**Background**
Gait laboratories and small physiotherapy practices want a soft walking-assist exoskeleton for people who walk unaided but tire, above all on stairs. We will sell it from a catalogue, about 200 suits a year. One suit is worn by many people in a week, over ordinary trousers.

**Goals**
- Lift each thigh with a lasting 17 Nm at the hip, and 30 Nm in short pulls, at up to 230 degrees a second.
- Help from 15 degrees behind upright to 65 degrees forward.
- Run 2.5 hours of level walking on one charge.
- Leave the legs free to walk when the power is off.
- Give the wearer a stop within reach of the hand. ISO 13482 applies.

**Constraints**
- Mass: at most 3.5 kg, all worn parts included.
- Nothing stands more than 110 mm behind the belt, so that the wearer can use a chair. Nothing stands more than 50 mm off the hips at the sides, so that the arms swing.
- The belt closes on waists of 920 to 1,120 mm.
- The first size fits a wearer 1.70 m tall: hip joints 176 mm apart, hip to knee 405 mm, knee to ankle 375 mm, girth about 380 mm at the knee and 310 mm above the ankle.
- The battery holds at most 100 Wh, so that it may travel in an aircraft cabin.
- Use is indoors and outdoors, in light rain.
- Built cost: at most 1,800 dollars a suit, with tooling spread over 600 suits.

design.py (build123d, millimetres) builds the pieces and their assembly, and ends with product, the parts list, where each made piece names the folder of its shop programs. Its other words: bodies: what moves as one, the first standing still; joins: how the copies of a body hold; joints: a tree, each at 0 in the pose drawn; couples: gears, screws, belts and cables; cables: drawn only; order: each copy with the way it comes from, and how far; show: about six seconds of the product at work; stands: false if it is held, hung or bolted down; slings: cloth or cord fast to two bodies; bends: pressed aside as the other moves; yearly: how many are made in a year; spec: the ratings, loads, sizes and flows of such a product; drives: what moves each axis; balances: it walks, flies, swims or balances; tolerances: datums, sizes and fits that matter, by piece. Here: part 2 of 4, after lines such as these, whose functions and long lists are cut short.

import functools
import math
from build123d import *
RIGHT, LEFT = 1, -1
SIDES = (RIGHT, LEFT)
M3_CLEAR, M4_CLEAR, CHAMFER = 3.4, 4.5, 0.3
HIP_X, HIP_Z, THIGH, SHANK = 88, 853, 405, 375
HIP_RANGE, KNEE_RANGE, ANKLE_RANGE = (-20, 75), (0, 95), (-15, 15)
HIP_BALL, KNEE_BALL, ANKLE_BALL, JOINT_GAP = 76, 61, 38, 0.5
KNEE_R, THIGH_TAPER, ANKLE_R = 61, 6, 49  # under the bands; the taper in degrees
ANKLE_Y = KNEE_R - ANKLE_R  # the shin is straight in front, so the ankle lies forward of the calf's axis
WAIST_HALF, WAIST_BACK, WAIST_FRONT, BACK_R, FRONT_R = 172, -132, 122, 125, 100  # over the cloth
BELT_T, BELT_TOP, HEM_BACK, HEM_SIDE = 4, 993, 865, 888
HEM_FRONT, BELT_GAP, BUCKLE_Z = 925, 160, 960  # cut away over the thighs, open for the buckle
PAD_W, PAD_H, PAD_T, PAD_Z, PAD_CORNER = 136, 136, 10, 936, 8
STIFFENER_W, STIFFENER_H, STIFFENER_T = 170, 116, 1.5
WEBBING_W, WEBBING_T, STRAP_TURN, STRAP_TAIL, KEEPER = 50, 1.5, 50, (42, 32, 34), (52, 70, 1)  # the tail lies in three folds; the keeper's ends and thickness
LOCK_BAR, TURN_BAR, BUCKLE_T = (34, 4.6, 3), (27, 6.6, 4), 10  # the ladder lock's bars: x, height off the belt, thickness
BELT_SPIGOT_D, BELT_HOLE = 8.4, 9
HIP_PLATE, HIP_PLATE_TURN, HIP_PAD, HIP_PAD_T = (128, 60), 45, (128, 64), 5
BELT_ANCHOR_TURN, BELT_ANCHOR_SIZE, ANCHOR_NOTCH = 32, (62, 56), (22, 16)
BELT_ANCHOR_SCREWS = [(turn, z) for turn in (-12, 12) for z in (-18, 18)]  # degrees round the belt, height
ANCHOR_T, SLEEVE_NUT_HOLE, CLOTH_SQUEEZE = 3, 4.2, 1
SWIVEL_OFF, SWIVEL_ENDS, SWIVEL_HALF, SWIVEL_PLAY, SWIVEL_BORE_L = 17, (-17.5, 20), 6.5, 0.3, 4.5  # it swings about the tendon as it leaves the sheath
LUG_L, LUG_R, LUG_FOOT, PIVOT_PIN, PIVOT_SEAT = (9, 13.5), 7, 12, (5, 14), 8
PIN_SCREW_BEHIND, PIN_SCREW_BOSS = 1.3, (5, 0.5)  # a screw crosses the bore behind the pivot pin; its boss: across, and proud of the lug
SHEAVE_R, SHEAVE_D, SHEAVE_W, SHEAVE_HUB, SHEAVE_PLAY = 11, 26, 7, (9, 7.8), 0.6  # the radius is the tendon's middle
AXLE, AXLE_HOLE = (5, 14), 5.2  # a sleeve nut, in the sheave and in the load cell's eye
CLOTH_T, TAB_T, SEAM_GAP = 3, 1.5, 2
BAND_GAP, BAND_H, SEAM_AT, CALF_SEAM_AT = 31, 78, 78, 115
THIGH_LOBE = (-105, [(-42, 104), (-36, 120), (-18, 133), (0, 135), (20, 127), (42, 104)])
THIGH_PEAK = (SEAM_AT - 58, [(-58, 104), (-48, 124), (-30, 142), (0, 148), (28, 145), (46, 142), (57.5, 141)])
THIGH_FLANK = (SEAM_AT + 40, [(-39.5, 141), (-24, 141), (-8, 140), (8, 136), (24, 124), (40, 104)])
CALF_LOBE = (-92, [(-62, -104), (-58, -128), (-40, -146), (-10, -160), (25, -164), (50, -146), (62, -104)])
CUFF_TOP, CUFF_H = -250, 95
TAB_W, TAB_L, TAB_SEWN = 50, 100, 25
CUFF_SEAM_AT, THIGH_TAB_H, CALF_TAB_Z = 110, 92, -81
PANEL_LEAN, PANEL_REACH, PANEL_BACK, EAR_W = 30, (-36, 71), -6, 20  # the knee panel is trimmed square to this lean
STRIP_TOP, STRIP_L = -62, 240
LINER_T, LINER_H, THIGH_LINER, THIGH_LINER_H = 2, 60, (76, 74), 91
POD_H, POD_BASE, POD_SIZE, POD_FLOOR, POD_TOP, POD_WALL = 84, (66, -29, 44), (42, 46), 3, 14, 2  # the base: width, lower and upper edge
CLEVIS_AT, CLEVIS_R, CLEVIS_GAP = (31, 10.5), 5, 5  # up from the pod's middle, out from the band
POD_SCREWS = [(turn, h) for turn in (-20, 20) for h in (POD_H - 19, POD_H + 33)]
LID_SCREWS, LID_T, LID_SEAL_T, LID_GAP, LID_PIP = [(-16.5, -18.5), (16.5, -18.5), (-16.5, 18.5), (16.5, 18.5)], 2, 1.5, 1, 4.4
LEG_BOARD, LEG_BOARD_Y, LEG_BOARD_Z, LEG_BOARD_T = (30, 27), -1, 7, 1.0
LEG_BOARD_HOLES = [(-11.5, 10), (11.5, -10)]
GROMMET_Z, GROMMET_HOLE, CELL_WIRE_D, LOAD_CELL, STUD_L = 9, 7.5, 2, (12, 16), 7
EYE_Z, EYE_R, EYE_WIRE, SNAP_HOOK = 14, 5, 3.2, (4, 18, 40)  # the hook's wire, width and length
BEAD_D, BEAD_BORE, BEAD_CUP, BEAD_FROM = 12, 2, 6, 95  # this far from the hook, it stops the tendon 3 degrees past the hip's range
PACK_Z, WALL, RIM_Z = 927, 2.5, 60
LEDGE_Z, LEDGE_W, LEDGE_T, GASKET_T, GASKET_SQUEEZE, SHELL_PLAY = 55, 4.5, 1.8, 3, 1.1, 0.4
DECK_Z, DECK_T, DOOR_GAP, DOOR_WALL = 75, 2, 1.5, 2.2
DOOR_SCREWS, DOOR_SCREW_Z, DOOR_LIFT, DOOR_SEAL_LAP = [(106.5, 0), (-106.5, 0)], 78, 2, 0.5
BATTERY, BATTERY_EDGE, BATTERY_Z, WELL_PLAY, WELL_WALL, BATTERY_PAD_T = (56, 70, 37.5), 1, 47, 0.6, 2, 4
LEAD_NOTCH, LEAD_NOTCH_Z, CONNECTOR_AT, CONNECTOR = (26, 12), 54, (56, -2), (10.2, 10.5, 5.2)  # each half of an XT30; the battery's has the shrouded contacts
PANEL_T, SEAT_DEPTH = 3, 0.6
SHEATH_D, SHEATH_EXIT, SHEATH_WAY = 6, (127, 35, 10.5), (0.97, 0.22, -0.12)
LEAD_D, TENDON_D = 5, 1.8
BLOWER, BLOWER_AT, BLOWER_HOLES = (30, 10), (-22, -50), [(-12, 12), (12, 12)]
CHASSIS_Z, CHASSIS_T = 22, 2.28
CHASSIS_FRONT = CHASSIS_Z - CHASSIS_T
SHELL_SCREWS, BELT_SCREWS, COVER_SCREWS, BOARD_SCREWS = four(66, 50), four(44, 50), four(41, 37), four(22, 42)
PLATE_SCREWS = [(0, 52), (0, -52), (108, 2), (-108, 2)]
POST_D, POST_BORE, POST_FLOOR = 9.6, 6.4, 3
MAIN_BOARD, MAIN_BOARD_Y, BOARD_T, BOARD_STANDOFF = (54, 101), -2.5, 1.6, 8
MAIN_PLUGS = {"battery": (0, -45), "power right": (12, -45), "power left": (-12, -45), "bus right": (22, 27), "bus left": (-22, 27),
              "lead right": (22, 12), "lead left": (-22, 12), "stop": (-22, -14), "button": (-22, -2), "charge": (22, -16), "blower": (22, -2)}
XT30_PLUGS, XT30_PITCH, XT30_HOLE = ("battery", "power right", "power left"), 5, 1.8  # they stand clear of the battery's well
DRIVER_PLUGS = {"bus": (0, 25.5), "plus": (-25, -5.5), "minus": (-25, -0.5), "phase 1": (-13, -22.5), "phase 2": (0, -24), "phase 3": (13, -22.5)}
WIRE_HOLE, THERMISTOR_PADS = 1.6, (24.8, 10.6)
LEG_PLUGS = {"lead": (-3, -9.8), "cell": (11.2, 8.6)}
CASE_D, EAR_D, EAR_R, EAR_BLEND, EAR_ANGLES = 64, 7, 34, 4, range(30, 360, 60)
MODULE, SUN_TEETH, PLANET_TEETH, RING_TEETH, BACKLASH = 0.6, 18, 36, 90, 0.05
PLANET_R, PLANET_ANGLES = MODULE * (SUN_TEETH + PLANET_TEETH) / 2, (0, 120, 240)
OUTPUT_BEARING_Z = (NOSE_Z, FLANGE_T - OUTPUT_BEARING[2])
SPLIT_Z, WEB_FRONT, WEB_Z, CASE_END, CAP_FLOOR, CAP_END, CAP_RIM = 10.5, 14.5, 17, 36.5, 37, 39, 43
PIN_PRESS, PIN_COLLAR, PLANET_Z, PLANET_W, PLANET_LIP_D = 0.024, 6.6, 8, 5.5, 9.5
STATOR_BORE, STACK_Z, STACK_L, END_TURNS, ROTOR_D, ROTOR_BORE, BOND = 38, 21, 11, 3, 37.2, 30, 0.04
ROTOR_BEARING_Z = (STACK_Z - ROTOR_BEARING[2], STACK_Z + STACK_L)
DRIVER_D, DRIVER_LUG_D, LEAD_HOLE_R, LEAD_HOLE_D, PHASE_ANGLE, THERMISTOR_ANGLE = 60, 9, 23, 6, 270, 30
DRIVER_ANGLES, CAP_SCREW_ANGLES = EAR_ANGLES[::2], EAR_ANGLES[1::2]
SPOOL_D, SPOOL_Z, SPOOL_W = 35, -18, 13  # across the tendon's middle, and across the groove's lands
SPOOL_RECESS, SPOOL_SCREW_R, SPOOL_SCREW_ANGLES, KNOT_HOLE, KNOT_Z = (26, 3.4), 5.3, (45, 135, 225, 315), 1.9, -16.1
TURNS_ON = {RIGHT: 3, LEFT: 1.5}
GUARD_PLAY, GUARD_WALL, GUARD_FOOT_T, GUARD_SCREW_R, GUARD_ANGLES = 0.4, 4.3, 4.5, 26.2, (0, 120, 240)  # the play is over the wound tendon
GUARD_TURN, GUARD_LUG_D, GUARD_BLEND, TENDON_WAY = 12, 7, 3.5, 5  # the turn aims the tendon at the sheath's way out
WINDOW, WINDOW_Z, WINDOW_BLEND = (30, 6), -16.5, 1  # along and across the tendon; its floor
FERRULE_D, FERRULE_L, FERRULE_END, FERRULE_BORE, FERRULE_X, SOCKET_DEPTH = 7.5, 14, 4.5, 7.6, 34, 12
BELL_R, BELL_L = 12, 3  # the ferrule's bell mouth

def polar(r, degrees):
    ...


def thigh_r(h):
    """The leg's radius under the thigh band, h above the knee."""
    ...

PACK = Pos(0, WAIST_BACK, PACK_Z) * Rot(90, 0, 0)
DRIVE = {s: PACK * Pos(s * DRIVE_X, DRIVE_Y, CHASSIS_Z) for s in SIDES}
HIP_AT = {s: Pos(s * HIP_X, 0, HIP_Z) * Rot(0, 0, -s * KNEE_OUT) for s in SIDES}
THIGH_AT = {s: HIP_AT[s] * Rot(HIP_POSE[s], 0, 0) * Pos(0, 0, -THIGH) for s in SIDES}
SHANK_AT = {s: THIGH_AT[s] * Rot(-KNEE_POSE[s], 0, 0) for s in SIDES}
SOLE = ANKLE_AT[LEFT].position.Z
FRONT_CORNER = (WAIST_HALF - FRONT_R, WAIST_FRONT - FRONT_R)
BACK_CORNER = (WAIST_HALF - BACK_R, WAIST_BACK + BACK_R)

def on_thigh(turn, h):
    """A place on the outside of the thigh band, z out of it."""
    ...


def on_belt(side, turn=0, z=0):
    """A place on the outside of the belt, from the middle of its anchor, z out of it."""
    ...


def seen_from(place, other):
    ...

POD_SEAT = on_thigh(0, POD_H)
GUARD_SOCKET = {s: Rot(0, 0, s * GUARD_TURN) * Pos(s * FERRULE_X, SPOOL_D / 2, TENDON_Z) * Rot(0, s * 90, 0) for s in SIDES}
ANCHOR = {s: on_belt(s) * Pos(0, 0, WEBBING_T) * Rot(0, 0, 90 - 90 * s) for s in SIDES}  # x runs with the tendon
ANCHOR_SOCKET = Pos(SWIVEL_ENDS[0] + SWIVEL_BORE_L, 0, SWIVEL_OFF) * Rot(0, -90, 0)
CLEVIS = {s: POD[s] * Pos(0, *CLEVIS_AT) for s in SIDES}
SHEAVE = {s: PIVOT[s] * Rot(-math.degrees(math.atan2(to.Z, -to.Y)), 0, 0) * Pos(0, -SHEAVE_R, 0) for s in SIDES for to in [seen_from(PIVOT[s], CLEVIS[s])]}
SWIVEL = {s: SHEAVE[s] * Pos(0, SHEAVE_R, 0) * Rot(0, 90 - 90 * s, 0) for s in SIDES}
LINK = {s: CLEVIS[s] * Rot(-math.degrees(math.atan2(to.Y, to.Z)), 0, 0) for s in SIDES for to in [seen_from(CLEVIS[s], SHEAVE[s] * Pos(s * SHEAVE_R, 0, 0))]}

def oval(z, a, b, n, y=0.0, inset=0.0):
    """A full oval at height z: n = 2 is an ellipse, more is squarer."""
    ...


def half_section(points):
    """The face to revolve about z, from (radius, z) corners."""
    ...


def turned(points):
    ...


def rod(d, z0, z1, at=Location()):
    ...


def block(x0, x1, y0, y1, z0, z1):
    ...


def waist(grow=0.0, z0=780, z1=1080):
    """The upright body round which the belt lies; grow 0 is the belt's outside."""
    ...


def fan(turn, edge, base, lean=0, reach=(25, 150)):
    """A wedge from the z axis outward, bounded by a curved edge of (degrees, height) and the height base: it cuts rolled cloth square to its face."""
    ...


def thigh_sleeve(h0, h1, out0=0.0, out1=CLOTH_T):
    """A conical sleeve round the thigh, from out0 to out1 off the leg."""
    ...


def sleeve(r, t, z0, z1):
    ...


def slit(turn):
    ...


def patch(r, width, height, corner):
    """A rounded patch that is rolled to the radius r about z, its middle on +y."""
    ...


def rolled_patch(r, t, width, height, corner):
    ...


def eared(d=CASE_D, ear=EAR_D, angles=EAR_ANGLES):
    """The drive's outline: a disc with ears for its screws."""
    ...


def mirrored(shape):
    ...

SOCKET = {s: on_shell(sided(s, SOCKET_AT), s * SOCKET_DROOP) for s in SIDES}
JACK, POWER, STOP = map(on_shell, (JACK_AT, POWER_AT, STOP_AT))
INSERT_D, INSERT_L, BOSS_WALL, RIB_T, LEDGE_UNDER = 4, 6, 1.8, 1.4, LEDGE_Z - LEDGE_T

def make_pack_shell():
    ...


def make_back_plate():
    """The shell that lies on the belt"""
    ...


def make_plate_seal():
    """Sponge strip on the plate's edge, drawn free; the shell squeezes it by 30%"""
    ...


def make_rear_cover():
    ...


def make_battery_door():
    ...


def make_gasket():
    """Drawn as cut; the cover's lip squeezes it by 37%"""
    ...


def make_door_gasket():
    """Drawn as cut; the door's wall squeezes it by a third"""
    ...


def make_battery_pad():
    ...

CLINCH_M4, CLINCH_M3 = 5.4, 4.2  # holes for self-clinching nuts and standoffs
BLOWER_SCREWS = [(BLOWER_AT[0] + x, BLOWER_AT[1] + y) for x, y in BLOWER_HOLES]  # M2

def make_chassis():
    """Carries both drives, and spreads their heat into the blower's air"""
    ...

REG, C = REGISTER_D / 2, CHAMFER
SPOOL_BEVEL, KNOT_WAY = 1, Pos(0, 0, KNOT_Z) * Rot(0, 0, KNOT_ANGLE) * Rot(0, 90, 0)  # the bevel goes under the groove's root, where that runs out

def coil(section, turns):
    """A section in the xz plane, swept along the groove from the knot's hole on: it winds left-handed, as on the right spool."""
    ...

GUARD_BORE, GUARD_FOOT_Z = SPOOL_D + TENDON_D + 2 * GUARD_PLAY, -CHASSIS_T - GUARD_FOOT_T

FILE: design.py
@functools.cache
def guard_outline(lugs):
    """A ring with an arm along the tendon, and its screws' lugs or none."""
    ring = GUARD_BORE / 2 + GUARD_WALL
    with BuildSketch(mode=Mode.PRIVATE) as outline:
        Circle(ring)
        with Locations(Rot(0, 0, GUARD_TURN) * Pos(0, ring)):
            Rectangle(FERRULE_X + SOCKET_DEPTH, 2 * ring - SPOOL_D, align=(Align.MIN, Align.MAX))
        for a in GUARD_ANGLES if lugs else ():
            with Locations(Rot(0, 0, a) * Pos(GUARD_SCREW_R - GUARD_LUG_D / 2, 0)):
                SlotCenterToCenter(GUARD_LUG_D, GUARD_LUG_D)
        fillet([v for v in outline.vertices() if abs(math.hypot(v.X, v.Y) - ring) < 1e-3 and math.dist((v.X, v.Y), polar(ring, 90 + GUARD_TURN)) > 1 and abs(v.Y) > 1e-3], GUARD_BLEND)
        fillet([v for v in outline.vertices() if math.hypot(v.X, v.Y) > FERRULE_X + SOCKET_DEPTH], 1)
    return outline.sketch.face()


@functools.cache
def guard_window():
    """The bore, and a window from it in which the tendon runs free to the ferrule from any turn of the groove."""
    with BuildSketch(mode=Mode.PRIVATE) as room:
        Circle(GUARD_BORE / 2)
        with Locations(Rot(0, 0, GUARD_TURN) * Pos(WINDOW[0] / 2, SPOOL_D / 2)):
            SlotOverall(*WINDOW)
        fillet([v for v in room.vertices() if abs(math.hypot(v.X, v.Y) - GUARD_BORE / 2) < 1e-3 and v.Y > 1], WINDOW_BLEND)
    return room.sketch.face()


@functools.cache
def make_spool_guard_right():
    """Lies closer to the spool's lands than the tendon is thick, so that a slack turn stays in its groove, and takes the sheath's thrust back into the gear case.
    Its window opens toward the chassis, which covers it, so that it goes on over the wound spool"""
    socket = GUARD_SOCKET[RIGHT]
    with BuildPart() as part:
        extrude(guard_outline(False).moved(Pos(0, 0, SPOOL_Z)), amount=GUARD_FOOT_Z - SPOOL_Z, dir=(0, 0, 1))
        extrude(guard_outline(True).moved(Pos(0, 0, GUARD_FOOT_Z)), amount=GUARD_FOOT_T, dir=(0, 0, 1))
        add(rod(GUARD_BORE, SPOOL_Z, 0), mode=Mode.SUBTRACT)
        extrude(guard_window().moved(Pos(0, 0, WINDOW_Z)), amount=-WINDOW_Z, dir=(0, 0, 1), mode=Mode.SUBTRACT)
        add([rod(FERRULE_BORE, 0, SOCKET_DEPTH, socket), rod(TENDON_WAY, WINDOW[0] - WINDOW[1] - FERRULE_X, 0, socket)], mode=Mode.SUBTRACT)
        add([rod(M3_CLEAR, GUARD_FOOT_Z, 0, Pos(polar(GUARD_SCREW_R, a))) for a in GUARD_ANGLES], mode=Mode.SUBTRACT)
    return part.part


def make_spool_guard_left():
    return mirrored(make_spool_guard_right())


FERRULE_EYE, LINER = 2.9, (2, 3)  # the liner's bore and outside
LINER_FLANGE, FLANGE_RECESS = (5, 0.4), (5.4, 0.6)  # at the belt, and its room in the sheave's block: across, along


def bell(d):
    """The (radius, z) at which a bore of d opens out of the ferrule's bell mouth, and the throat where it begins to."""
    r = BELL_R - (d - FERRULE_EYE) / 2
    return (d / 2 + r - math.sqrt(r ** 2 - BELL_L ** 2), 0), (d / 2, BELL_L)


def make_ferrule():
    """Bonded on the sheath's end, and bedded in its socket with a drop of silicone that peels for a change. Its bell mouth backs the liner"""
    r, bore, (mouth, throat) = FERRULE_D / 2, SHEATH_D / 2 + 0.05, bell(FERRULE_EYE)
    with BuildPart() as part:
        with BuildSketch(Plane.XZ):
            with BuildLine():
                Polyline(mouth, (r - C, 0), (r, C), (r, FERRULE_L), (bore, FERRULE_L), (bore, FERRULE_END), (FERRULE_EYE / 2, FERRULE_END), throat)
                TangentArc(throat, mouth, tangent=(0, -1))
            make_face()
        revolve(axis=Axis.Z)
    return part.part


# ---------------------------------------------------------------- circuit boards, bare

def make_main_board():
    with BuildPart() as part:
        with BuildSketch():
            with Locations((0, MAIN_BOARD_Y)):
                RectangleRounded(*MAIN_BOARD, 3)
            with Locations(BOARD_SCREWS):
                Circle(1.6, mode=Mode.SUBTRACT)
            with Locations([MAIN_PLUGS[name] for name in XT30_PLUGS]):
                with GridLocations(0, XT30_PITCH, 1, 2):
                    Circle(XT30_HOLE / 2, mode=Mode.SUBTRACT)
        extrude(amount=BOARD_T)
    return part.part


def make_driver_board():
    """Three-phase bridge, with the encoder's chip under its middle"""
    with BuildPart() as part:
        extrude(eared(DRIVER_D, DRIVER_LUG_D, DRIVER_ANGLES), amount=BOARD_T, dir=(0, 0, 1))
        add([rod(3.2, 0, BOARD_T, Pos(polar(EAR_R, a))) for a in DRIVER_ANGLES], mode=Mode.SUBTRACT)
        add([rod(WIRE_HOLE, 0, BOARD_T, Pos(place)) for name, place in DRIVER_PLUGS.items() if name != "bus"], mode=Mode.SUBTRACT)
    return part.part


def make_leg_board():
    """Inertial sensor and the load cell's amplifier"""
    with BuildPart() as part:
        with BuildSketch():
            RectangleRounded(*LEG_BOARD, 2)
            with Locations(LEG_BOARD_HOLES):
                Circle(1.2, mode=Mode.SUBTRACT)
        extrude(amount=LEG_BOARD_T)
    return part.part


# ---------------------------------------------------------------- belt

def belt_screw_holes(d):
    return [rod(d, -30, 5, PACK * Pos(x, y)) for x, y in BELT_SCREWS]


@functools.cache
def make_belt():
    with BuildPart() as part:
        add(waist(0, HEM_BACK, BELT_TOP) - waist(-BELT_T))
        # The lower edge rises from the back to the sides, and on to the front
        back = [(-45, HEM_SIDE), (-30, HEM_SIDE), (-15, HEM_SIDE), (0, HEM_SIDE - 3), (15, (HEM_SIDE + HEM_BACK) / 2), (30, HEM_BACK + 2), (45, HEM_BACK - 2)]
        front = [(-45, HEM_FRONT), (-30, HEM_FRONT), (-15, HEM_FRONT - 2), (0, HEM_FRONT - 14), (15, HEM_SIDE + 7), (30, HEM_SIDE + 1), (45, HEM_SIDE)]
        cuts = [fan(135, back, 800).moved(Pos(BACK_CORNER)), fan(45, front, 800).moved(Pos(FRONT_CORNER)), block(100, 200, BACK_CORNER[1], FRONT_CORNER[1], 800, HEM_SIDE)]
        for cut in cuts:
            add([cut, cut.mirror(Plane.YZ)], mode=Mode.SUBTRACT)
        gap = block(-BELT_GAP * 0.75, 0, 40, 200, 800, 1100).moved(Pos(FRONT_CORNER) * Rot(0, 0, -math.degrees(math.asin((BELT_GAP / 2 - FRONT_CORNER[0]) / FRONT_R))))
        for cut in (gap, gap.mirror(Plane.YZ)):
            add(cut, mode=Mode.SUBTRACT)
        add(belt_screw_holes(BELT_HOLE), mode=Mode.SUBTRACT)
        add([rod(SLEEVE_NUT_HOLE, -8, 2, on_belt(s, *spot)) for s in SIDES for spot in BELT_ANCHOR_SCREWS], mode=Mode.SUBTRACT)
    return part.part


def lumbar(grow0, grow1, width, height, z, corner):
    """A rounded patch inside the belt's back, between two depths."""
    flat, r = BACK_CORNER[0], BACK_R + (grow0 + grow1) / 2
    end = patch(r, 2 * (width / 2 - flat), height, corner).moved(Pos(*BACK_CORNER, z) * Rot(0, 0, 180)) & block(flat, 300, -400, 0, 0, 1200)
    return (waist(grow1) - waist(grow0)) & block(-flat, flat, -300, -60, z - height / 2, z + height / 2).fuse(end, end.mirror(Plane.YZ))


@functools.cache
def make_belt_stiffener():
    """Spreads the pack's weight and the pull of its screws"""
    with BuildPart() as part:
        add(lumbar(-BELT_T - STIFFENER_T, -BELT_T, STIFFENER_W, STIFFENER_H, PACK_Z, 12))
        add(belt_screw_holes(M4_CLEAR), mode=Mode.SUBTRACT)
    return part.part


@functools.cache
def make_lumbar_pad():
    with BuildPart() as part:
        add(lumbar(-BELT_T - STIFFENER_T - PAD_T, -BELT_T - STIFFENER_T, PAD_W, PAD_H, PAD_Z, PAD_CORNER))
    return part.part


def anchor_holes(place, z0=-12, z1=8):
    """The right anchor's screw holes, for a piece that lies at that place."""
    return [rod(SLEEVE_NUT_HOLE, z0, z1, place.inverse() * on_belt(RIGHT, *spot)) for spot in BELT_ANCHOR_SCREWS]


BUCKLE = Pos(0, WAIST_FRONT, BUCKLE_Z)
HIP_PLATE_R = FRONT_R - BELT_T - STIFFENER_T
HIP_PLATE_AT = {s: Pos(s * FRONT_CORNER[0], FRONT_CORNER[1], BUCKLE_Z) * Rot(0, 0, -s * HIP_PLATE_TURN) * Rot(0, 90 - 90 * s, 0) for s in SIDES}


@functools.cache
def make_hip_plate():
    """Inside the belt behind each anchor: it spreads the tendon's pull over the hip bone"""
    with BuildPart() as part:
        add(rolled_patch(HIP_PLATE_R, STIFFENER_T, *HIP_PLATE, 10))
        add(anchor_holes(HIP_PLATE_AT[RIGHT]), mode=Mode.SUBTRACT)
    return part.part


def make_hip_pad():
    """Covers the hip plate and its nuts' heads"""
    return rolled_patch(HIP_PLATE_R - HIP_PAD_T, HIP_PAD_T, *HIP_PAD, 12)


def strap_path():
    """From under the anchor to the tail's end: each straight length, then the middle radius and the angle of a bend to the left."""
    (x0, y0, d0), (x1, y1, d1), t = LOCK_BAR, TURN_BAR, WEBBING_T
    loaded, loop, tail = y0 - t / 2, (d1 + t) / 2, (d0 + t) / 2
    reach, slope = math.hypot(x0 - x1, y1 - y0), math.degrees(math.atan2(y1 - y0, x0 - x1))
    (rise, out), (fall, back) = ((slope + math.degrees(math.asin(r / reach)), math.sqrt(reach ** 2 - r ** 2)) for r in (loaded - loop, tail + loop))
    return [(0, FRONT_R + t / 2, STRAP_TURN), (FRONT_CORNER[0] - x0, loaded, -rise), (out, loop, rise - fall - 180), (back, tail, fall),
            (STRAP_TAIL[0], 1.5 * t, 180), (STRAP_TAIL[1], 1.5 * t, -180), (STRAP_TAIL[2], 0, 0)]


@functools.cache
def make_buckle_strap():
    """Webbing, sewn to the belt and screwed through with the anchor. Both its legs pass under the buckle's lock bar, where the loaded one nips the tail"""
    at, onward = Vector(FRONT_CORNER[0], -FRONT_R) + Vector(polar(FRONT_R + WEBBING_T / 2, 90 - STRAP_TURN)), Vector(polar(1, 180 - STRAP_TURN))
    with BuildPart() as part:
        with BuildSketch(Plane(at, x_dir=(0, 0, 1), z_dir=onward)):
            Rectangle(WEBBING_W, WEBBING_T)
        with BuildLine():
            for length, radius, angle in strap_path():
                at = Line(at, at + onward * length) @ 1 if length else at
                if angle:
                    bend = JernArc(at, onward, radius, angle)
                    at, onward = bend @ 1, bend % 1
        sweep()
        add(anchor_holes(BUCKLE, -2, 4), mode=Mode.SUBTRACT)
    return part.part


LUGS = [(SWIVEL_ENDS[0] - 0.5, -LUG_L[0]), (SWIVEL_ENDS[1] + 0.5, LUG_L[1])]  # the inner face of each, and its length
PIVOT_PIN_AT = Pos(LUGS[1][0] + PIVOT_SEAT, 0, SWIVEL_OFF) * Rot(0, -90, 0)
PIN_SCREW_AT = Pos(PIVOT_PIN_AT.position) * Pos(PIN_SCREW_BEHIND, 0, LUG_R + PIN_SCREW_BOSS[1])


@functools.cache
def make_belt_anchor():
    """Two lugs on a base: one holds the sheath's ferrule and one a pin, and the sheave's block swings on both. A screw shuts the pin in"""
    (width, height), r = BELT_ANCHOR_SIZE, FRONT_R + WEBBING_T
    round_belt = lambda grow: rod(2 * (r + grow), -60, 60, Pos(0, 0, -r) * Rot(-90, 0, 0))
    with BuildPart() as part:
        with BuildSketch(Plane.XY.offset(-10)):
            RectangleRounded(width, height, 8)
            with Locations((0, height / 2), (0, -height / 2)):
                RectangleRounded(ANCHOR_NOTCH[0], 2 * ANCHOR_NOTCH[1], 5, mode=Mode.SUBTRACT)  # the block swings into it when the leg is back
        extrude(amount=20)
        add(round_belt(ANCHOR_T), mode=Mode.INTERSECT)
        for x, length in LUGS:
            with BuildSketch(Plane.YZ.offset(x)):
                with Locations((0, SWIVEL_OFF)):
                    Circle(LUG_R)
                Polygon((LUG_FOOT, -6), (LUG_FOOT, 0), (LUG_R - 0.3, SWIVEL_OFF + 2), (0.3 - LUG_R, SWIVEL_OFF + 2), (-LUG_FOOT, 0), (-LUG_FOOT, -6), align=None)
            extrude(amount=length)
        add(rod(PIN_SCREW_BOSS[0], -LUG_R, 0, PIN_SCREW_AT))
        add(rod(TAPPING_PILOT, -LUG_R, 0, PIN_SCREW_AT), mode=Mode.SUBTRACT)
        add([round_belt(0), rod(FERRULE_D + 0.2, 0, FERRULE_L + 1, ANCHOR_SOCKET), rod(PIVOT_PIN[0] + 0.2, PIVOT_SEAT - LUG_L[1], PIVOT_PIN[1], PIVOT_PIN_AT), *anchor_holes(ANCHOR[RIGHT], 0, 6)], mode=Mode.SUBTRACT)
    return part.part


@functools.cache
def make_sheave_block():
    """Turns the tendon down to the thigh on a sheave; its roof keeps slack tendon in the groove"""
    (x0, x1), to_block = SWIVEL_ENDS, Pos(0, 0, -SWIVEL_OFF)
    with BuildPart() as part:
        with BuildSketch(Plane.YZ.offset(x0)):
            RectangleRounded(2 * SWIVEL_HALF, AXLE[1], 2.5)
        extrude(amount=x1 - x0)
        with BuildSketch():
            with Locations((0, -SHEAVE_R)):
                Circle(SHEAVE_D / 2)
        extrude(amount=AXLE[1] / 2, both=True)
        axle = Pos(0, -SHEAVE_R, 0)
        add([rod(SHEAVE_D + 2 * SHEAVE_PLAY, -SHEAVE_HUB[1] / 2, SHEAVE_HUB[1] / 2, axle), rod(AXLE_HOLE, -AXLE[1], AXLE[1], axle)], mode=Mode.SUBTRACT)
        add([rod(FERRULE_D + SWIVEL_PLAY, 0, FERRULE_L, to_block * ANCHOR_SOCKET), rod(4, -SHEAVE_R, 0, to_block * ANCHOR_SOCKET),
             rod(FLANGE_RECESS[0], -FLANGE_RECESS[1], 0, to_block * ANCHOR_SOCKET), rod(PIVOT_PIN[0] + SWIVEL_PLAY, 0, PIVOT_PIN[1] + 0.5, to_block * PIVOT_PIN_AT)], mode=Mode.SUBTRACT)
    return part.part


# ---------------------------------------------------------------- leg wraps

@functools.cache
def make_thigh_band_right():
    top = BAND_GAP + BAND_H
    with BuildPart() as part:
        add(thigh_sleeve(BAND_GAP, top + 50).rotate(Axis.Z, 90 - SEAM_AT) - slit(SEAM_AT))
        # The upper edge rises over the front and the outer side, and in a lobe on the inner side
        above = thigh_sleeve(top, top + 60, -4, CLOTH_T + 4).rotate(Axis.Z, 90 - SEAM_AT)
        for turn, edge in (THIGH_LOBE, THIGH_PEAK, THIGH_FLANK):
            above -= fan(turn, edge, 60, THIGH_TAPER)
        add(above, mode=Mode.SUBTRACT)
        add([rod(SLEEVE_NUT_HOLE, -6, 2, on_thigh(*spot)) for spot in POD_SCREWS], mode=Mode.SUBTRACT)
    return part.part


def make_thigh_band_left():
    return mirrored(make_thigh_band_right())


@functools.cache
def make_calf_band_right():
    """A tongue rises over the knee panel. Its two ears are tacked to the panel on the knee's axis, where the way from thigh to calf keeps its length at every angle."""
    low = -BAND_GAP - BAND_H
    with BuildPart() as part:
        add(sleeve(KNEE_R, CLOTH_T, low, EAR_W))
        above = block(-99, 99, -99, 0, -BAND_GAP, EAR_W) + block(-99, 99, -99, 99, -1, EAR_W)
        for s in SIDES:
            above -= patch(KNEE_R + CLOTH_T / 2, EAR_W, 2 * BAND_H, EAR_W / 2 - 1).moved(Pos(0, 0, EAR_W / 2 - BAND_H) * Rot(0, 0, 90 * s))
        add(above, mode=Mode.SUBTRACT)
        add(sleeve(KNEE_R, CLOTH_T, low - 70, low) & fan(*CALF_LOBE, -60))
        add(slit(CALF_SEAM_AT), mode=Mode.SUBTRACT)
    return part.part


def make_calf_band_left():
    return mirrored(make_calf_band_right())


def make_ankle_cuff():
    with BuildPart() as part:
        add(sleeve(ANKLE_R, CLOTH_T, -CUFF_H, 0))
        add(slit(0), mode=Mode.SUBTRACT)
    return part.part


THIGH_TAB_R = thigh_r(THIGH_TAB_H) + CLOTH_T


def tab_turn(r):
    """Degrees from a band's seam to the middle of its tab."""
    return math.degrees((TAB_L / 2 - TAB_SEWN) / r)


def make_thigh_tab():
    """Hook tape, sewn to one end of the band, that closes on the loop face of the other"""
    return rolled_patch(THIGH_TAB_R, TAB_T, TAB_L, TAB_W - 12, 10)


def make_calf_tab():
    return rolled_patch(KNEE_R + CLOTH_T, TAB_T, TAB_L, TAB_W, 10)


def make_cuff_tab():
    return rolled_patch(ANKLE_R + CLOTH_T, TAB_T, TAB_L, TAB_W, 10)


def make_shin_strip():
    """Webbing from the calf band to the cuff, which keeps the wrap from riding up."""
    return rolled_patch(KNEE_R + CLOTH_T, WEBBING_T, WEBBING_W, STRIP_L, 4)

def make_grip_liner():
    """Foam that keeps the calf band from slipping"""
    return rolled_patch(KNEE_R - LINER_T, LINER_T, 120, LINER_H, 10)


THIGH_LINER_R = thigh_r(THIGH_LINER_H) - LINER_T


def make_thigh_liner():
    """Foam that grips the thigh under the anchor, and covers its nuts' heads"""
    return rolled_patch(THIGH_LINER_R, LINER_T, *THIGH_LINER, 14)


def knee_form(out, length=130):
    """The end of the thigh and the round of the knee, out off the leg, in the panel's lean."""
    r = KNEE_R + out
    with BuildPart(mode=Mode.PRIVATE) as part:
        with BuildSketch(Plane.YZ):
            with BuildLine():
                Polyline((-r, 0), (-thigh_r(length) - out, length), (0, length), (0, -r))
                CenterArc((0, 0), r, 180, 90)
            make_face()
        revolve(axis=Axis.Z)
    return part.part.solid().rotate(Axis.X, PANEL_LEAN)


def knee_layer(outer):
    return (knee_form(outer) & block(-99, 99, PANEL_BACK, 99, *PANEL_REACH)) - knee_form(-CLOTH_T)


@functools.cache
def make_knee_panel():
    """A cup of moulded cloth over the kneecap, the same for both legs. It is sewn into the thigh band, and slides under the calf band's tongue as the knee straightens."""
    with BuildPart() as part:
        add(knee_layer(0))
    return part.part


LEAD_WAY = Pos(0, -POD_SIZE[1] / 2, GROMMET_Z) * Rot(90, 0, 0)
CELL_WAY = Pos(POD_SIZE[0] / 2, LEG_PLUGS["cell"][1] + LEG_BOARD_Y, GROMMET_Z) * Rot(0, 90, 0)
TAPPING_PILOT = 1.7


@functools.cache
def make_thigh_anchor():
    """Takes the tendon's pull on a pin in a clevis, and houses the leg's board"""
    to_pod, (width, height), (base, low, high), (pin_y, pin_z) = POD_SEAT.inverse(), POD_SIZE, POD_BASE, CLEVIS_AT
    leg = lambda out: thigh_sleeve(30, 150, -50, CLOTH_T + out).moved(to_pod)
    with BuildPart() as part:
        with BuildSketch(Plane.XY.offset(-16)):
            with Locations((0, (low + high) / 2)):
                RectangleRounded(base, high - low, 8)
        extrude(amount=24)
        add(leg(ANCHOR_T), mode=Mode.INTERSECT)
        with BuildSketch(Plane.XY.offset(-8)):
            RectangleRounded(width, height, 4.5)
        extrude(amount=POD_TOP + 8)
        for s in SIDES:
            with BuildSketch(Plane.YZ.offset(s * CLEVIS_GAP / 2)):
                Polygon((height / 2 - 1, -2), (pin_y + CLEVIS_R, -2), (pin_y + CLEVIS_R, pin_z), (pin_y - 1, pin_z + CLEVIS_R - 0.2), (height / 2, POD_TOP), (height / 2 - 1, POD_TOP), align=None)
                with Locations(CLEVIS_AT):
                    Circle(CLEVIS_R)
                    Circle(AXLE_HOLE / 2, mode=Mode.SUBTRACT)
            extrude(amount=s * (AXLE[1] - CLEVIS_GAP) / 2)
        add(leg(0), mode=Mode.SUBTRACT)
        with BuildSketch(Plane.XY.offset(POD_FLOOR)):
            RectangleRounded(width - 2 * POD_WALL, height - 2 * POD_WALL, 2.5)
            with Locations(LID_SCREWS):
                Rectangle(6, 6, mode=Mode.SUBTRACT)
            with Locations((0, height / 2 - POD_WALL)):
                Rectangle(width, 6, mode=Mode.SUBTRACT)  # the wall behind the clevis is 5 thick
        extrude(amount=POD_TOP, mode=Mode.SUBTRACT)
        for x, y in LEG_BOARD_HOLES:
            add(rod(5, POD_FLOOR, LEG_BOARD_Z, Pos(x, y + LEG_BOARD_Y)))
            add(rod(TAPPING_PILOT, 0.8, LEG_BOARD_Z, Pos(x, y + LEG_BOARD_Y)), mode=Mode.SUBTRACT)
        add([rod(TAPPING_PILOT, POD_TOP - 8, POD_TOP, Pos(x, y)) for x, y in LID_SCREWS], mode=Mode.SUBTRACT)
        add([rod(GROMMET_HOLE, -POD_WALL, 0, way) for way in (LEAD_WAY, CELL_WAY)], mode=Mode.SUBTRACT)
        add([rod(SLEEVE_NUT_HOLE, -2, 5, to_pod * on_thigh(*spot)) for spot in POD_SCREWS], mode=Mode.SUBTRACT)
    return part.part


def make_anchor_lid():
    """Its four pips stop on the pod when the gasket is squeezed by a third"""
    with BuildPart() as part:
        with BuildSketch():
            RectangleRounded(*POD_SIZE, 4.5)
        extrude(amount=LID_T)
        fillet(part.edges().group_by(Axis.Z)[-1], 1.2)
        add([rod(LID_PIP, -LID_GAP, 0, Pos(x, y)) for x, y in LID_SCREWS])
        add([rod(2.4, -LID_GAP, LID_T, Pos(x, y)) for x, y in LID_SCREWS], mode=Mode.SUBTRACT)
    return part.part


def make_lid_gasket():
    """Drawn as cut"""
    with BuildPart() as part:
        with BuildSketch():
            RectangleRounded(*POD_SIZE, 4.5)
            with Locations(LID_SCREWS):
                Circle(LID_PIP / 2 + 0.1, mode=Mode.SUBTRACT)
        extrude(amount=LID_SEAL_T)
    return part.part



def revolved(points):
    with BuildPart() as part:
        revolve(half_section(points), Axis.Z)
    return part.part


def hexagon(flats, z0, z1):
    return Solid.extrude(Face(Wire.make_polygon([(*polar(flats / math.sqrt(3), a), z0) for a in range(30, 390, 60)])), (0, 0, z1 - z0))


SCREW_HEADS = {("ISO4762", 2): (3.8, 2, 1.5), ("ISO4762", 3): (5.5, 3, 2.5), ("ISO7380", 3): (5.7, 1.65, 2), ("ISO7380", 4): (7.6, 2.2, 2.5)}  # across, high, key


def make_screw(standard, d, length):
    head, high, key = SCREW_HEADS[standard, d]
    top = [(head / 2, high - 0.3), (head / 2 - 0.3, high)] if standard == "ISO4762" else [(head / 2, 0.15 * high), (0.41 * head, 0.6 * high), (0.24 * head, high)]
    with BuildPart() as part:
        revolve(half_section([(0, -length), (d / 2 - 0.35, -length), (d / 2, 0.35 - length), (d / 2, 0), (head / 2, 0), *top, (0, high)]), Axis.Z)
        add(hexagon(key, 0.45 * high, high), mode=Mode.SUBTRACT)
    return part.part


def make_tapping_screw(length=6.5):
    with BuildPart() as part:
        revolve(half_section([(0, -length), (0.2, -length), (1.1, 1.76 - length), (1.1, 0), (2.1, 0), (2.1, 1.06), (1.4, 1.83), (0, 1.83)]), Axis.Z)
        add([block(-1, 1, -0.25, 0.25, 0.9, 2), block(-0.25, 0.25, -1, 1, 0.9, 2)], mode=Mode.SUBTRACT)
    return part.part


def make_dowel(d, length):
    lead = d / 10
    return revolved([(0, 0), (d / 2 - lead, 0), (d / 2, lead), (d / 2, length - lead), (d / 2 - lead, length), (0, length)])


def make_nut(flats, d, high):
    with BuildPart() as part:
        add(hexagon(flats, 0, high))
        add(rod(d, 0, high), mode=Mode.SUBTRACT)
    return part.part


def make_tube(bore, d, z0, z1):
    return revolved([(bore / 2, z0), (d / 2, z0), (d / 2, z1), (bore / 2, z1)])


def race(size):
    return size[0] + 0.32 * (size[1] - size[0])


def make_inner_ring(size):
    return make_tube(size[0], race(size), 0, size[2])


def make_outer_ring(size):
    r, w = size[1] / 2, size[2]
    return revolved([(race(size) / 2, 0), (r - C, 0), (r, C), (r, w - C), (r - C, w), (race(size) / 2, w)])


def make_stator():
    """Twelve wound teeth in a laminated ring."""
    with BuildPart() as part:
        add(sleeve(26, 4 - BOND / 2, STACK_Z, STACK_Z + STACK_L))
        for a in range(0, 360, 30):
            with BuildSketch(Plane(origin=(*polar(20.5, a), STACK_Z + STACK_L / 2), x_dir=(*polar(1, a + 90), 0), z_dir=(*polar(1, a), 0))):
                RectangleRounded(9.6, STACK_L + 2 * END_TURNS, 3.5)
            extrude(amount=6)
            add(block(17, 21, -4.2, 4.2, STACK_Z, STACK_Z + STACK_L).rotate(Axis.Z, a))
        add(rod(STATOR_BORE, 0, CASE_END), mode=Mode.SUBTRACT)
    return part.part


def make_clinch_nut(d, hole, body, high):
    return revolved([(d / 2, -0.9), (hole / 2, -0.9), (hole / 2, 0), (body / 2, 0), (body / 2, high), (d / 2, high)])


def make_connector_half(way):
    """One half of an XT30, as mated."""
    width, length, high = CONNECTOR
    with BuildPart() as part:
        with BuildSketch(Plane.XZ):
            RectangleRounded(width, high, 1.5, align=(Align.CENTER, Align.MIN))
        extrude(amount=length, dir=(0, way, 0))
    return part.part


def make_lead_bush():
    r, z0 = LEAD_HOLE_D / 2 + 0.15, CAP_FLOOR
    return revolved([(1.9, z0), (r, z0), (r, CAP_END), (r + 1, CAP_END), (r + 1, CAP_END + 0.8), (1.9, CAP_END + 0.8)])


def make_winding(side=RIGHT):
    """The turns of tendon in the spool's groove, and its tail through the hole to a stopper knot"""
    knot, recess = 2.8, SPOOL_RECESS[0] / 2 - 0.1
    with BuildPart() as part:
        add(coil(Face(Wire.make_circle(TENDON_D / 2, Plane.XZ.shift_origin((SPOOL_D / 2, 0, 0)))), TURNS_ON[side]))
        add([rod(TENDON_D - 0.1, recess, SPOOL_D / 2 + 0.3, KNOT_WAY), rod(knot, recess - knot, recess, KNOT_WAY)])
    return part.part


def make_winding_left():
    return mirrored(make_winding(LEFT))


def make_liner_mouth():
    """The liner's end at the spool. It is flared on a hot mandrel, and the liner is then fed into the sheath from this end"""
    (lip, throat), (rim, neck) = map(bell, LINER)
    with BuildPart() as part:
        with BuildSketch(Plane.XZ):
            with BuildLine():
                Polyline(throat, (LINER[0] / 2, FERRULE_END), (LINER[1] / 2, FERRULE_END), neck)
                TangentArc(neck, rim, tangent=(0, -1))
                Line(rim, lip)
                TangentArc(throat, lip, tangent=(0, -1))
            make_face()
        revolve(axis=Axis.Z)
    return part.part


def make_liner_end():
    """The liner's end at the belt. Once it is through the sheath, it is flanged hot over the ferrule's nose, so that the tendon can't drag it toward the spool"""
    (d, t), lip = LINER_FLANGE, bell(LINER[0])[0][0]
    with BuildPart() as part:
        add(make_liner_mouth())
        revolve(half_section([(lip, 0), (d / 2, 0), (d / 2, -t), (lip + t, -t)]), Axis.Z)
    return part.part


def make_stop_bead():
    """Meets the sheave before the spool's groove is full. The tail of the tendon's locked eye splice ends in a knot in its cup, so the loaded cord has none"""
    with BuildPart() as part:
        Sphere(BEAD_D / 2)
        add([rod(BEAD_BORE, -BEAD_D, 0), rod(BEAD_CUP, 0, BEAD_D)], mode=Mode.SUBTRACT)
    return part.part


def make_blower():
    """Draws in through its face and blows out of its lower edge."""
    size, high = BLOWER
    with BuildPart() as part:
        with BuildSketch():
            RectangleRounded(size, size, 2)
            with Locations(BLOWER_HOLES):
                Circle(1.2, mode=Mode.SUBTRACT)
        extrude(amount=-high)
        add([rod(26, 1 - high, -1), rod(19, -high, -1), block(-12, 12, -size / 2, 0, 1 - high, -1)], mode=Mode.SUBTRACT)
        add(rod(14, 1.5 - high, 0))
    return part.part


def make_sheave():
    """The grooved rim, with its bearing's outer ring."""
    r, half, root = SHEAVE_D / 2, SHEAVE_W / 2, SHEAVE_R - TENDON_D / 2
    with BuildPart() as part:
        with BuildSketch(Plane.XZ):
            with BuildLine():
                Polyline((root + 0.6, 1.1), (r, half - 0.8), (r, half), (SHEAVE_HUB[0] / 2, half), (SHEAVE_HUB[0] / 2, -half), (r, -half), (r, 0.8 - half), (root + 0.6, -1.1))
                ThreePointArc((root + 0.6, -1.1), (root, 0), (root + 0.6, 1.1))
            make_face()
        revolve(axis=Axis.Z)
    return part.part


def make_battery():
    """Six 18650 cells, three by two, and their protection board under one sleeve."""
    width, length, depth = BATTERY
    with BuildPart() as part:
        with BuildSketch(Plane.XZ):
            with Locations((0, depth / 2)):
                with GridLocations(width / 3, depth / 2, 3, 2):
                    Circle(width / 6 - 0.02)
                RectangleRounded(width - 3, depth - 3, 8)
                Rectangle(2 * width / 3, depth)
        extrude(amount=length / 2, both=True)
        with BuildSketch(Plane.YZ):  # the shrunk sleeve rounds both ends
            RectangleRounded(length, depth, BATTERY_EDGE, align=(Align.CENTER, Align.MIN))
        extrude(amount=width, both=True, mode=Mode.INTERSECT)
    return part.part


def make_lead_socket():
    """M12 A-coded panel socket."""
    return revolved([(0, -12), (4.5, -12), (4.5, -9), (6, -9), (6, 0), (7.5, 0), (7.5, 2), (6, 2), (6, 10), (4.2, 10), (4.2, 4), (0, 4)])


def make_plug_collar():
    return revolved([(6, 3), (7, 3), (7.5, 3.5), (7.5, 14.5), (7, 15), (4, 15), (4, 10), (6, 10)])


PLUG_END = 52


def make_plug_boot():
    ribs = [point for z, r in ((38, 4.9), (42, 4.5), (46, 4.1)) for point in ((r, z), (r - 0.7, z), (r - 0.7, z + 1.2), (r - 0.1, z + 1.2))]
    return revolved([(0, 4), (4, 4), (4, 15), (6.6, 15), (6.8, 22), (6.3, 32), *ribs, (3.5, PLUG_END), (LEAD_D / 2, PLUG_END), (LEAD_D / 2, 30), (0, 30)])


def make_jack():
    return revolved([(0, -13), (3.25, -13), (3.25, -8), (4, -8), (4, 0), (5, 0), (5, 2), (2.85, 2), (2.85, -7), (1, -7), (1, 0), (0, 0)])


def make_power_button():
    return revolved([(0, -17), (5, -17), (5, -11), (6, -11), (6, 0), (7, 0), (6.5, 1.5), (4.5, 1.5), (4.5, 0.8), (4, 0.8), (4, 1.8), (0, 1.8)])


def make_stop_button():
    return revolved([(0, -20), (7, -20), (7, -11), (8, -11), (8, 0), (9.5, 0), (9.5, 3), (6, 3), (6, 7), (11, 7), (11, 10), (9, 12.5), (5, 13.6), (0, 14)])


def make_grommet(cable_d):
    r = GROMMET_HOLE / 2
    return revolved([(cable_d / 2, -POD_WALL - 1.2), (4.6, -POD_WALL - 1.2), (4.6, -POD_WALL), (r, -POD_WALL), (r, 0), (4.6, 0), (4.6, 1.5), (cable_d / 2 + 0.7, 6), (cable_d / 2, 6)])


def make_load_cell():
    r, length = LOAD_CELL[0] / 2, LOAD_CELL[1]
    with BuildPart() as part:
        revolve(half_section([(0, 1 - STUD_L), (2, 1 - STUD_L), (2, 0), (4, 0), (4, 2), (r, 2), (r, length - 2), (4, length - 2), (4, length), (2, length), (2, length + STUD_L - 1), (0, length + STUD_L - 1)]), Axis.Z)
    return part.part


def make_tendon_eye():
    with BuildPart() as part:
        add(rod(8, 0, 9))
        with Locations(Pos(0, 0, EYE_Z) * Rot(0, 90, 0)):
            Torus(EYE_R, EYE_WIRE / 2)
        add(rod(4, 0, STUD_L), mode=Mode.SUBTRACT)
    return part.part


CELL_FROM = EYE_Z + EYE_R - (EYE_WIRE + AXLE[0]) / 2  # along the tendon, from the clevis' pin
HOOK_FROM = CELL_FROM + LOAD_CELL[1] + EYE_Z + EYE_R - EYE_WIRE / 2 - SNAP_HOOK[0]


def make_snap_hook():
    """Hangs in the load cell's eye, and takes the tendon's spliced loop."""
    wire, width, length = SNAP_HOOK
    with BuildPart() as part:
        with BuildSketch(Plane.XZ, mode=Mode.PRIVATE) as plan:
            with Locations((0, length / 2)):
                SlotOverall(length - wire, width - wire, rotation=90)
        path = plan.sketch.face().outer_wire()
        sweep(Face(Wire.make_circle(wire / 2, Plane(path @ 0, z_dir=path % 0))), path)
        add(block(0, width, -wire, wire, width / 2 + 1, length - width / 2 - 1), mode=Mode.SUBTRACT)
    return part.part


def make_snap_hook_gate():
    wire, width, length = SNAP_HOOK
    with BuildPart() as part:
        add(rod(wire, width / 2 + 1, length - width / 2 - 1, Pos((width - wire) / 2, 0)))
    return part.part


def make_sleeve_nut(d, thread_d, length):
    """A flat head on a tapped sleeve; the screw draws up until its own head seats on the sleeve's end."""
    return revolved([(thread_d / 2, -0.8), (4.5, -0.8), (5, -0.3), (5, 0), (d / 2, 0), (d / 2, length), (thread_d / 2, length)])


def make_strap_keeper():
    """An elastic loop round the webbing and its folded tail."""
    (x0, x1, t), high = KEEPER, LOCK_BAR[1] - LOCK_BAR[2] / 2 + 6 * WEBBING_T
    with BuildPart() as part:
        with BuildSketch(Plane.YZ.offset(x0)):
            with Locations((high / 2, 0)):
                RectangleRounded(high + 2 * t, WEBBING_W + 2 * t, t)
                Rectangle(high, WEBBING_W, mode=Mode.SUBTRACT)
        extrude(amount=x1 - x0)
    return part.part


def buckle_frame():
    """The end of a buckle half: the two bars of a ladder lock between two cheeks."""
    cheeks = [block(18, LOCK_BAR[0] + 2.5, 1, BUCKLE_T - 0.5, z - 2.4, z + 2.4) for z in (-27.6, 27.6)]
    return cheeks[0].fuse(cheeks[1], *(rod(d, -27, 27, Pos(x, y)) for x, y, d in (LOCK_BAR, TURN_BAR)))


def make_buckle_socket():
    with BuildPart() as part:
        add(block(-14, 21, 0, BUCKLE_T, -30, 30))
        fillet(part.edges().filter_by(Axis.X), 3)
        add(buckle_frame())
        add(block(-14, 14, 2, BUCKLE_T - 2, -26, 26), mode=Mode.SUBTRACT)
        add([rod(22, -1, BUCKLE_T + 1, Pos(2, 0, z) * Rot(-90, 0, 0)) for z in (-33, 33)], mode=Mode.SUBTRACT)
    return part.part


def make_buckle_prong():
    with BuildPart() as part:
        add(block(-21, -14, 0, BUCKLE_T, -30, 30))
        fillet(part.edges().filter_by(Axis.X), 3)
        add(buckle_frame().mirror(Plane.YZ))
        add([block(-14, 12, 2, BUCKLE_T - 2, -4, 4), *(block(-14, 10, 2, BUCKLE_T - 2, z - 2, z + 2) for z in (-24, 24))])
    return part.part



BULGE, SWEATER_HEM, SWEATER_TOP = 2, 852, 1070  # his clothes stand out round the belt and the bands, which press into them


@functools.cache
def hip_room(side):
    """All that a thigh sweeps."""
    r, (back, front) = HIP_BALL + JOINT_GAP, HIP_RANGE
    half = [(0, -300), (r + 12, -300), (r + 12, -110), (r + 1, -2), (0, -2)]
    ends = [Solid.revolve(half_section(half), 180, Axis.Z).rotate(Axis.Z, turn).rotate(Axis.X, angle) for angle, turn in ((back, 180), (front, 0))]
    between = Solid.revolve(Face(Wire.make_polygon([(way * x, 0, z) for way, points in ((1, half[1:4]), (-1, half[3:0:-1])) for x, z in points])).rotate(Axis.X, back), front - back, Axis.X)
    return [room.moved(HIP_AT[side]) for room in (Solid.make_sphere(r), between.fuse(*ends))]


@functools.cache
def make_wearer_waist():
    with BuildPart() as part:
        add(waist(BULGE - BELT_T, SWEATER_HEM, SWEATER_TOP))
        fillet(part.edges().group_by(Axis.Z)[-1], 30)
        add(make_belt(), mode=Mode.SUBTRACT)
        for width, height, z, deep in ((PAD_W + 3, PAD_H, PAD_Z, STIFFENER_T + PAD_T), (STIFFENER_W + 1, STIFFENER_H, PACK_Z, STIFFENER_T)):
            add(block(-width / 2, width / 2, -200, 0, z - height / 2, z + height / 2) - waist(-BELT_T - deep), mode=Mode.SUBTRACT)
        add([rolled_patch(HIP_PLATE_R - HIP_PAD_T, 2 * HIP_PAD_T, HIP_PAD[0] + 4, HIP_PAD[1] + 1, 8).moved(HIP_PLATE_AT[s]) for s in SIDES], mode=Mode.SUBTRACT)
        for room in hip_room(RIGHT) + hip_room(LEFT):
            add(room, mode=Mode.SUBTRACT)
    return part.part


@functools.cache
def make_wearer_seat():
    rows = [(716, 60, 40, -40), (730, 128, 84, -28), (762, 166, 116, -16), (808, 176, 127, -9), (SWEATER_HEM, 169, 122, -5)]  # z, half width, half depth, y
    with BuildPart() as part:
        add(Solid.make_loft([oval(z, a, b, 2.6, y).outer_wire() for z, a, b, y in rows]))
        for room in hip_room(RIGHT) + hip_room(LEFT):
            add(room, mode=Mode.SUBTRACT)
    return part.part


def knee_relief(way):
    """The hollow behind the knee, above it (1) or below (-1)."""
    y, z = polar(150, 180 - KNEE_RANGE[1] / 2 - 1)
    return Solid.extrude(Face(Wire.make_polygon([(-99, 0, 0), (-99, y, way * z), (-99, y, -way), (-99, 0, -way)])), (198, 0, 0))


@functools.cache
def make_wearer_thigh_right():
    with BuildPart() as part:
        with BuildSketch(Plane.XZ):
            with BuildLine():
                Polyline((HIP_BALL - 1, THIGH), (0, THIGH), (0, 0), (KNEE_R + BULGE, 0), (thigh_r(155) + BULGE, 155))
                Spline((thigh_r(155) + BULGE, 155), (86, 225), (85, 300), (HIP_BALL - 1, THIGH))
            make_face()
        revolve(axis=Axis.Z)
        add([knee_relief(1), make_thigh_band_right()], mode=Mode.SUBTRACT)
        add(thigh_sleeve(THIGH_LINER_H - 39, THIGH_LINER_H + 39, -LINER_T - 0.5, CLOTH_T) & block(-40, 40, 0, 99, 0, 200), mode=Mode.SUBTRACT)
        with Locations((0, 0, THIGH)):
            Sphere(HIP_BALL, rotation=(0, 90, 0))
        Sphere(KNEE_BALL, rotation=(0, 90, 0))
        add([knee_layer(BULGE + 1).rotate(Axis.X, -PANEL_LEAN), *(rod(EAR_W + 6, KNEE_R - 1, 70, Rot(0, 90 * s, 0)) for s in SIDES)], mode=Mode.SUBTRACT)
    return part.part


def make_wearer_thigh_left():
    return mirrored(make_wearer_thigh_right())


@functools.cache
def make_wearer_shank_right():
    calf, cuff, hem = KNEE_R + BULGE, ANKLE_R + BULGE, CUFF_TOP - CUFF_H - 8
    rings = [(-170, calf, 0), (-195, calf + 2, -2.5), (-222, calf - 2, 1.5), (CUFF_TOP + 3, cuff, ANKLE_Y)]  # z, radius, y
    ankle = Pos(0, ANKLE_Y, 0)
    with BuildPart() as part:
        add(rod(2 * calf, rings[0][0], -BULGE))
        add(Solid.make_loft([Wire.make_circle(r, Plane((0, y, z))) for z, r, y in rings]))
        add(turned([(0, CUFF_TOP + 3), (cuff, CUFF_TOP + 3), (cuff, hem), (ANKLE_BALL - 8, hem - 5), (0, hem - 5)]).moved(ankle))
        with Locations(ankle * Pos(0, 0, -SHANK)):
            Sphere(ANKLE_BALL)
        add([make_calf_band_right(), sleeve(ANKLE_R, 9, CUFF_TOP - CUFF_H, CUFF_TOP).moved(ankle)], mode=Mode.SUBTRACT)
        add([knee_relief(-1), sleeve(KNEE_R - LINER_T, 9, -BAND_GAP - BAND_H + 4, -BAND_GAP - 4) & block(-99, 99, -99, -20, -200, 0)], mode=Mode.SUBTRACT)
        Sphere(KNEE_BALL + JOINT_GAP, rotation=(0, 90, 0), mode=Mode.SUBTRACT)
    return part.part


def make_wearer_shank_left():
    return mirrored(make_wearer_shank_right())


@functools.cache
def make_wearer_shoe():
    rows = [(-84, 20, 36), (-72, 38, 66), (-45, 47, 86), (10, 48, 88), (65, 50, 84), (115, 54, 62), (160, 49, 48), (190, 32, 38), (200, 14, 26)]  # y, half width, height
    with BuildPart() as part:
        add(Solid.make_loft([oval(0, w, h * 0.62, 2.8, h * 0.38).outer_wire().moved(Pos(0, y, -SOLE) * Rot(90, 0, 0)) for y, w, h in rows]))
        add(block(-99, 99, -99, 299, -SOLE - 50, -SOLE), mode=Mode.SUBTRACT)
        Sphere(ANKLE_BALL + JOINT_GAP, mode=Mode.SUBTRACT)
    return part.part


# ---------------------------------------------------------------- assembly

FLIP = Rot(180, 0, 0)
BOARD_Z, DRIVER_Z = CHASSIS_FRONT + BOARD_STANDOFF, CAP_RIM
BELT_INSIDE = -BELT_T - STIFFENER_T
STRAP_AT = {s: BUCKLE * Rot(0, 90 - 90 * s, 0) for s in SIDES}
CUFF = {s: SHANK_AT[s] * Pos(0, ANKLE_Y, CUFF_TOP) * Rot(0, 0, -s * CUFF_SEAM_AT) for s in SIDES}
THIGH_TAB_AT = {s: THIGH_AT[s] * on_thigh(s * (SEAM_AT + tab_turn(THIGH_TAB_R)), THIGH_TAB_H) for s in SIDES}
CALF_TAB_AT = {s: SHANK_AT[s] * Pos(0, 0, CALF_TAB_Z) * Rot(0, 0, -s * (CALF_SEAM_AT + tab_turn(KNEE_R + CLOTH_T))) for s in SIDES}
CUFF_TAB_AT = {s: CUFF[s] * Pos(0, 0, -CUFF_H / 2) * Rot(0, 0, -s * tab_turn(ANKLE_R + CLOTH_T)) for s in SIDES}
CELL_AT, HOOK_AT = ({s: LINK[s] * Pos(0, 0, z) for s in SIDES} for z in (CELL_FROM, HOOK_FROM))
AXLES = [place * Pos(0, 0, -AXLE[1] / 2) for place in (*SHEAVE.values(), *(CLEVIS[s] * Rot(0, 90, 0) for s in SIDES))]
XT30_AT = [PACK * Pos(*MAIN_PLUGS[name], BOARD_Z + BOARD_T + CONNECTOR[1]) * Rot(0, 0, 90) * Rot(90, 0, 0) * Pos(0, 0, -CONNECTOR[2] / 2) for name in XT30_PLUGS]
FERRULES = [DRIVE[s] * GUARD_SOCKET[s] for s in SIDES] + [ANCHOR[s] * ANCHOR_SOCKET for s in SIDES]
# Each anchor's screws: all that lies under a head, and the heads' places
BELT_STACK, THIGH_STACK = STIFFENER_T + BELT_T + WEBBING_T + ANCHOR_T, CLOTH_T + ANCHOR_T
HEAD_SAG = HIP_PLATE_R - math.sqrt(HIP_PLATE_R ** 2 - 5 ** 2)  # a flat head seats on its rim in the hollow plate
BELT_FIXINGS = [on_belt(s, *spot) * Pos(0, 0, WEBBING_T + ANCHOR_T) for s in SIDES for spot in BELT_ANCHOR_SCREWS]
THIGH_FIXINGS = [THIGH_AT[s] * on_thigh(*spot) * Pos(0, 0, ANCHOR_T) for s in SIDES for spot in POD_SCREWS]


def on_sheave(side, share):
    """The tendon's place on the sheave, z along it: it runs on at share 0, and off at 1."""
    centre = SWIVEL[side] * Pos(0, -SHEAVE_R, 0)
    to = seen_from(centre, TENDON_END[side])
    wrap = math.degrees(math.atan2(-to.Y, to.X) + math.asin(SHEAVE_R / to.length))
    return centre * Rot(0, 0, -share * wrap) * Pos(0, SHEAVE_R, 0) * Rot(0, 90, 0)


TENDON_END = {s: HOOK_AT[s] * Pos(0, 0, SNAP_HOOK[2] - SNAP_HOOK[0] / 2) for s in SIDES}
BEAD_AT = {s: Location(TENDON_END[s].position, on_sheave(s, 1).orientation) * Pos(0, 0, -BEAD_FROM) for s in SIDES}


def in_drives(*places):
    return [DRIVE[s] * place for s in SIDES for place in places or [Location()]]


def round_drives(r, angles, z, turn=Location()):
    return in_drives(*[Pos(*polar(r, a), z) * turn for a in angles])


def in_pack(points, z, turn=Location()):
    return [PACK * Pos(x, y, z) * turn for x, y in points]


def placed(piece, places):
    return [place * piece for place in places]


if __name__ == "__main__":
    output_bearings = in_drives(*[Pos(0, 0, z) for z in OUTPUT_BEARING_Z])
    rotor_bearings = in_drives(*[Pos(0, 0, z) for z in ROTOR_BEARING_Z])
    planets = round_drives(PLANET_R, PLANET_ANGLES, PLANET_Z, Rot(0, 0, 180 / PLANET_TEETH))
    sockets = [PACK * SOCKET[s] for s in SIDES]
    assembly = Compound(children=[
        PACK * make_pack_shell(),  # Pack shell-1
        PACK * make_back_plate(),  # Back plate-1
        PACK * make_plate_seal(),  # Plate seal-1
        PACK * make_rear_cover(),  # Rear cover-1
        PACK * make_battery_door(),  # Battery door-1
        PACK * Pos(0, 0, DECK_Z) * make_door_gasket(),  # Door gasket-1
        *placed(make_screw("ISO7380", 3, 8), in_pack(DOOR_SCREWS, DOOR_SCREW_Z)),  # Door screw
        PACK * Pos(*CONNECTOR_AT, DECK_Z) * make_connector_half(-1),  # Battery socket-1
        PACK * Pos(*CONNECTOR_AT, DECK_Z) * make_connector_half(1),  # Battery plug-1
        PACK * Pos(0, 0, LEDGE_Z) * make_gasket(),  # Gasket-1
        PACK * Pos(0, 0, BATTERY_Z) * make_battery(),  # Battery-1
        PACK * Pos(0, 0, BATTERY_Z + BATTERY[2]) * make_battery_pad(),  # Battery pad-1
        PACK * Pos(0, 0, CHASSIS_FRONT) * make_chassis(),  # Chassis-1
        PACK * Pos(0, 0, BOARD_Z) * make_main_board(),  # Main board-1
        *placed(make_tube(3, CLINCH_M3, 0, BOARD_STANDOFF), in_pack(BOARD_SCREWS, CHASSIS_FRONT)),  # Board standoff
        *placed(make_screw("ISO7380", 3, 8), in_pack(BOARD_SCREWS, BOARD_Z + BOARD_T)),  # Board screw
        *placed(make_connector_half(-1), XT30_AT),  # Power socket
        *placed(make_connector_half(1), XT30_AT),  # Power plug
        PACK * Pos(*BLOWER_AT, CHASSIS_FRONT) * make_blower(),  # Blower-1
        *placed(make_screw("ISO4762", 2, 12), in_pack(BLOWER_SCREWS, CHASSIS_FRONT - BLOWER[1], FLIP)),  # Blower screw
        *placed(make_clinch_nut(4, CLINCH_M4, 7.9, 2), in_pack(BELT_SCREWS, CHASSIS_Z)),  # Clinch nut M4
        *placed(make_clinch_nut(3, CLINCH_M3, 6.3, 1.5), in_pack(PLATE_SCREWS, CHASSIS_Z) + in_pack(COVER_SCREWS, CHASSIS_FRONT, FLIP)),  # Clinch nut M3
        *placed(make_tube(3, INSERT_D, -INSERT_L, 0), in_pack(SHELL_SCREWS, CHASSIS_Z, FLIP) + in_pack(DOOR_SCREWS, DECK_Z)),  # Insert
        *placed(make_screw("ISO7380", 3, 8), in_pack(SHELL_SCREWS, CHASSIS_FRONT, FLIP)),  # Chassis screw

        *placed(make_screw("ISO7380", 3, 8), in_pack(PLATE_SCREWS, CHASSIS_FRONT - POST_FLOOR, FLIP)),  # Back plate screw
        *placed(make_screw("ISO7380", 3, 8), in_pack(COVER_SCREWS, CHASSIS_Z + POST_FLOOR)),  # Cover screw
        *placed(make_lead_socket(), sockets),  # Lead socket
        *placed(make_nut(15, 12, 2.5), [at * Pos(0, 0, -PANEL_T) * FLIP for at in (*sockets, PACK * POWER)]),  # Panel nut M12
        *placed(make_plug_collar(), sockets),  # Plug collar
        *placed(make_plug_boot(), sockets),  # Plug boot
        PACK * JACK * make_jack(),  # Charge socket-1
        PACK * JACK * Pos(0, 0, -PANEL_T) * FLIP * make_nut(11, 8, 2),  # Panel nut M8-1
        PACK * POWER * make_power_button(),  # Power button-1
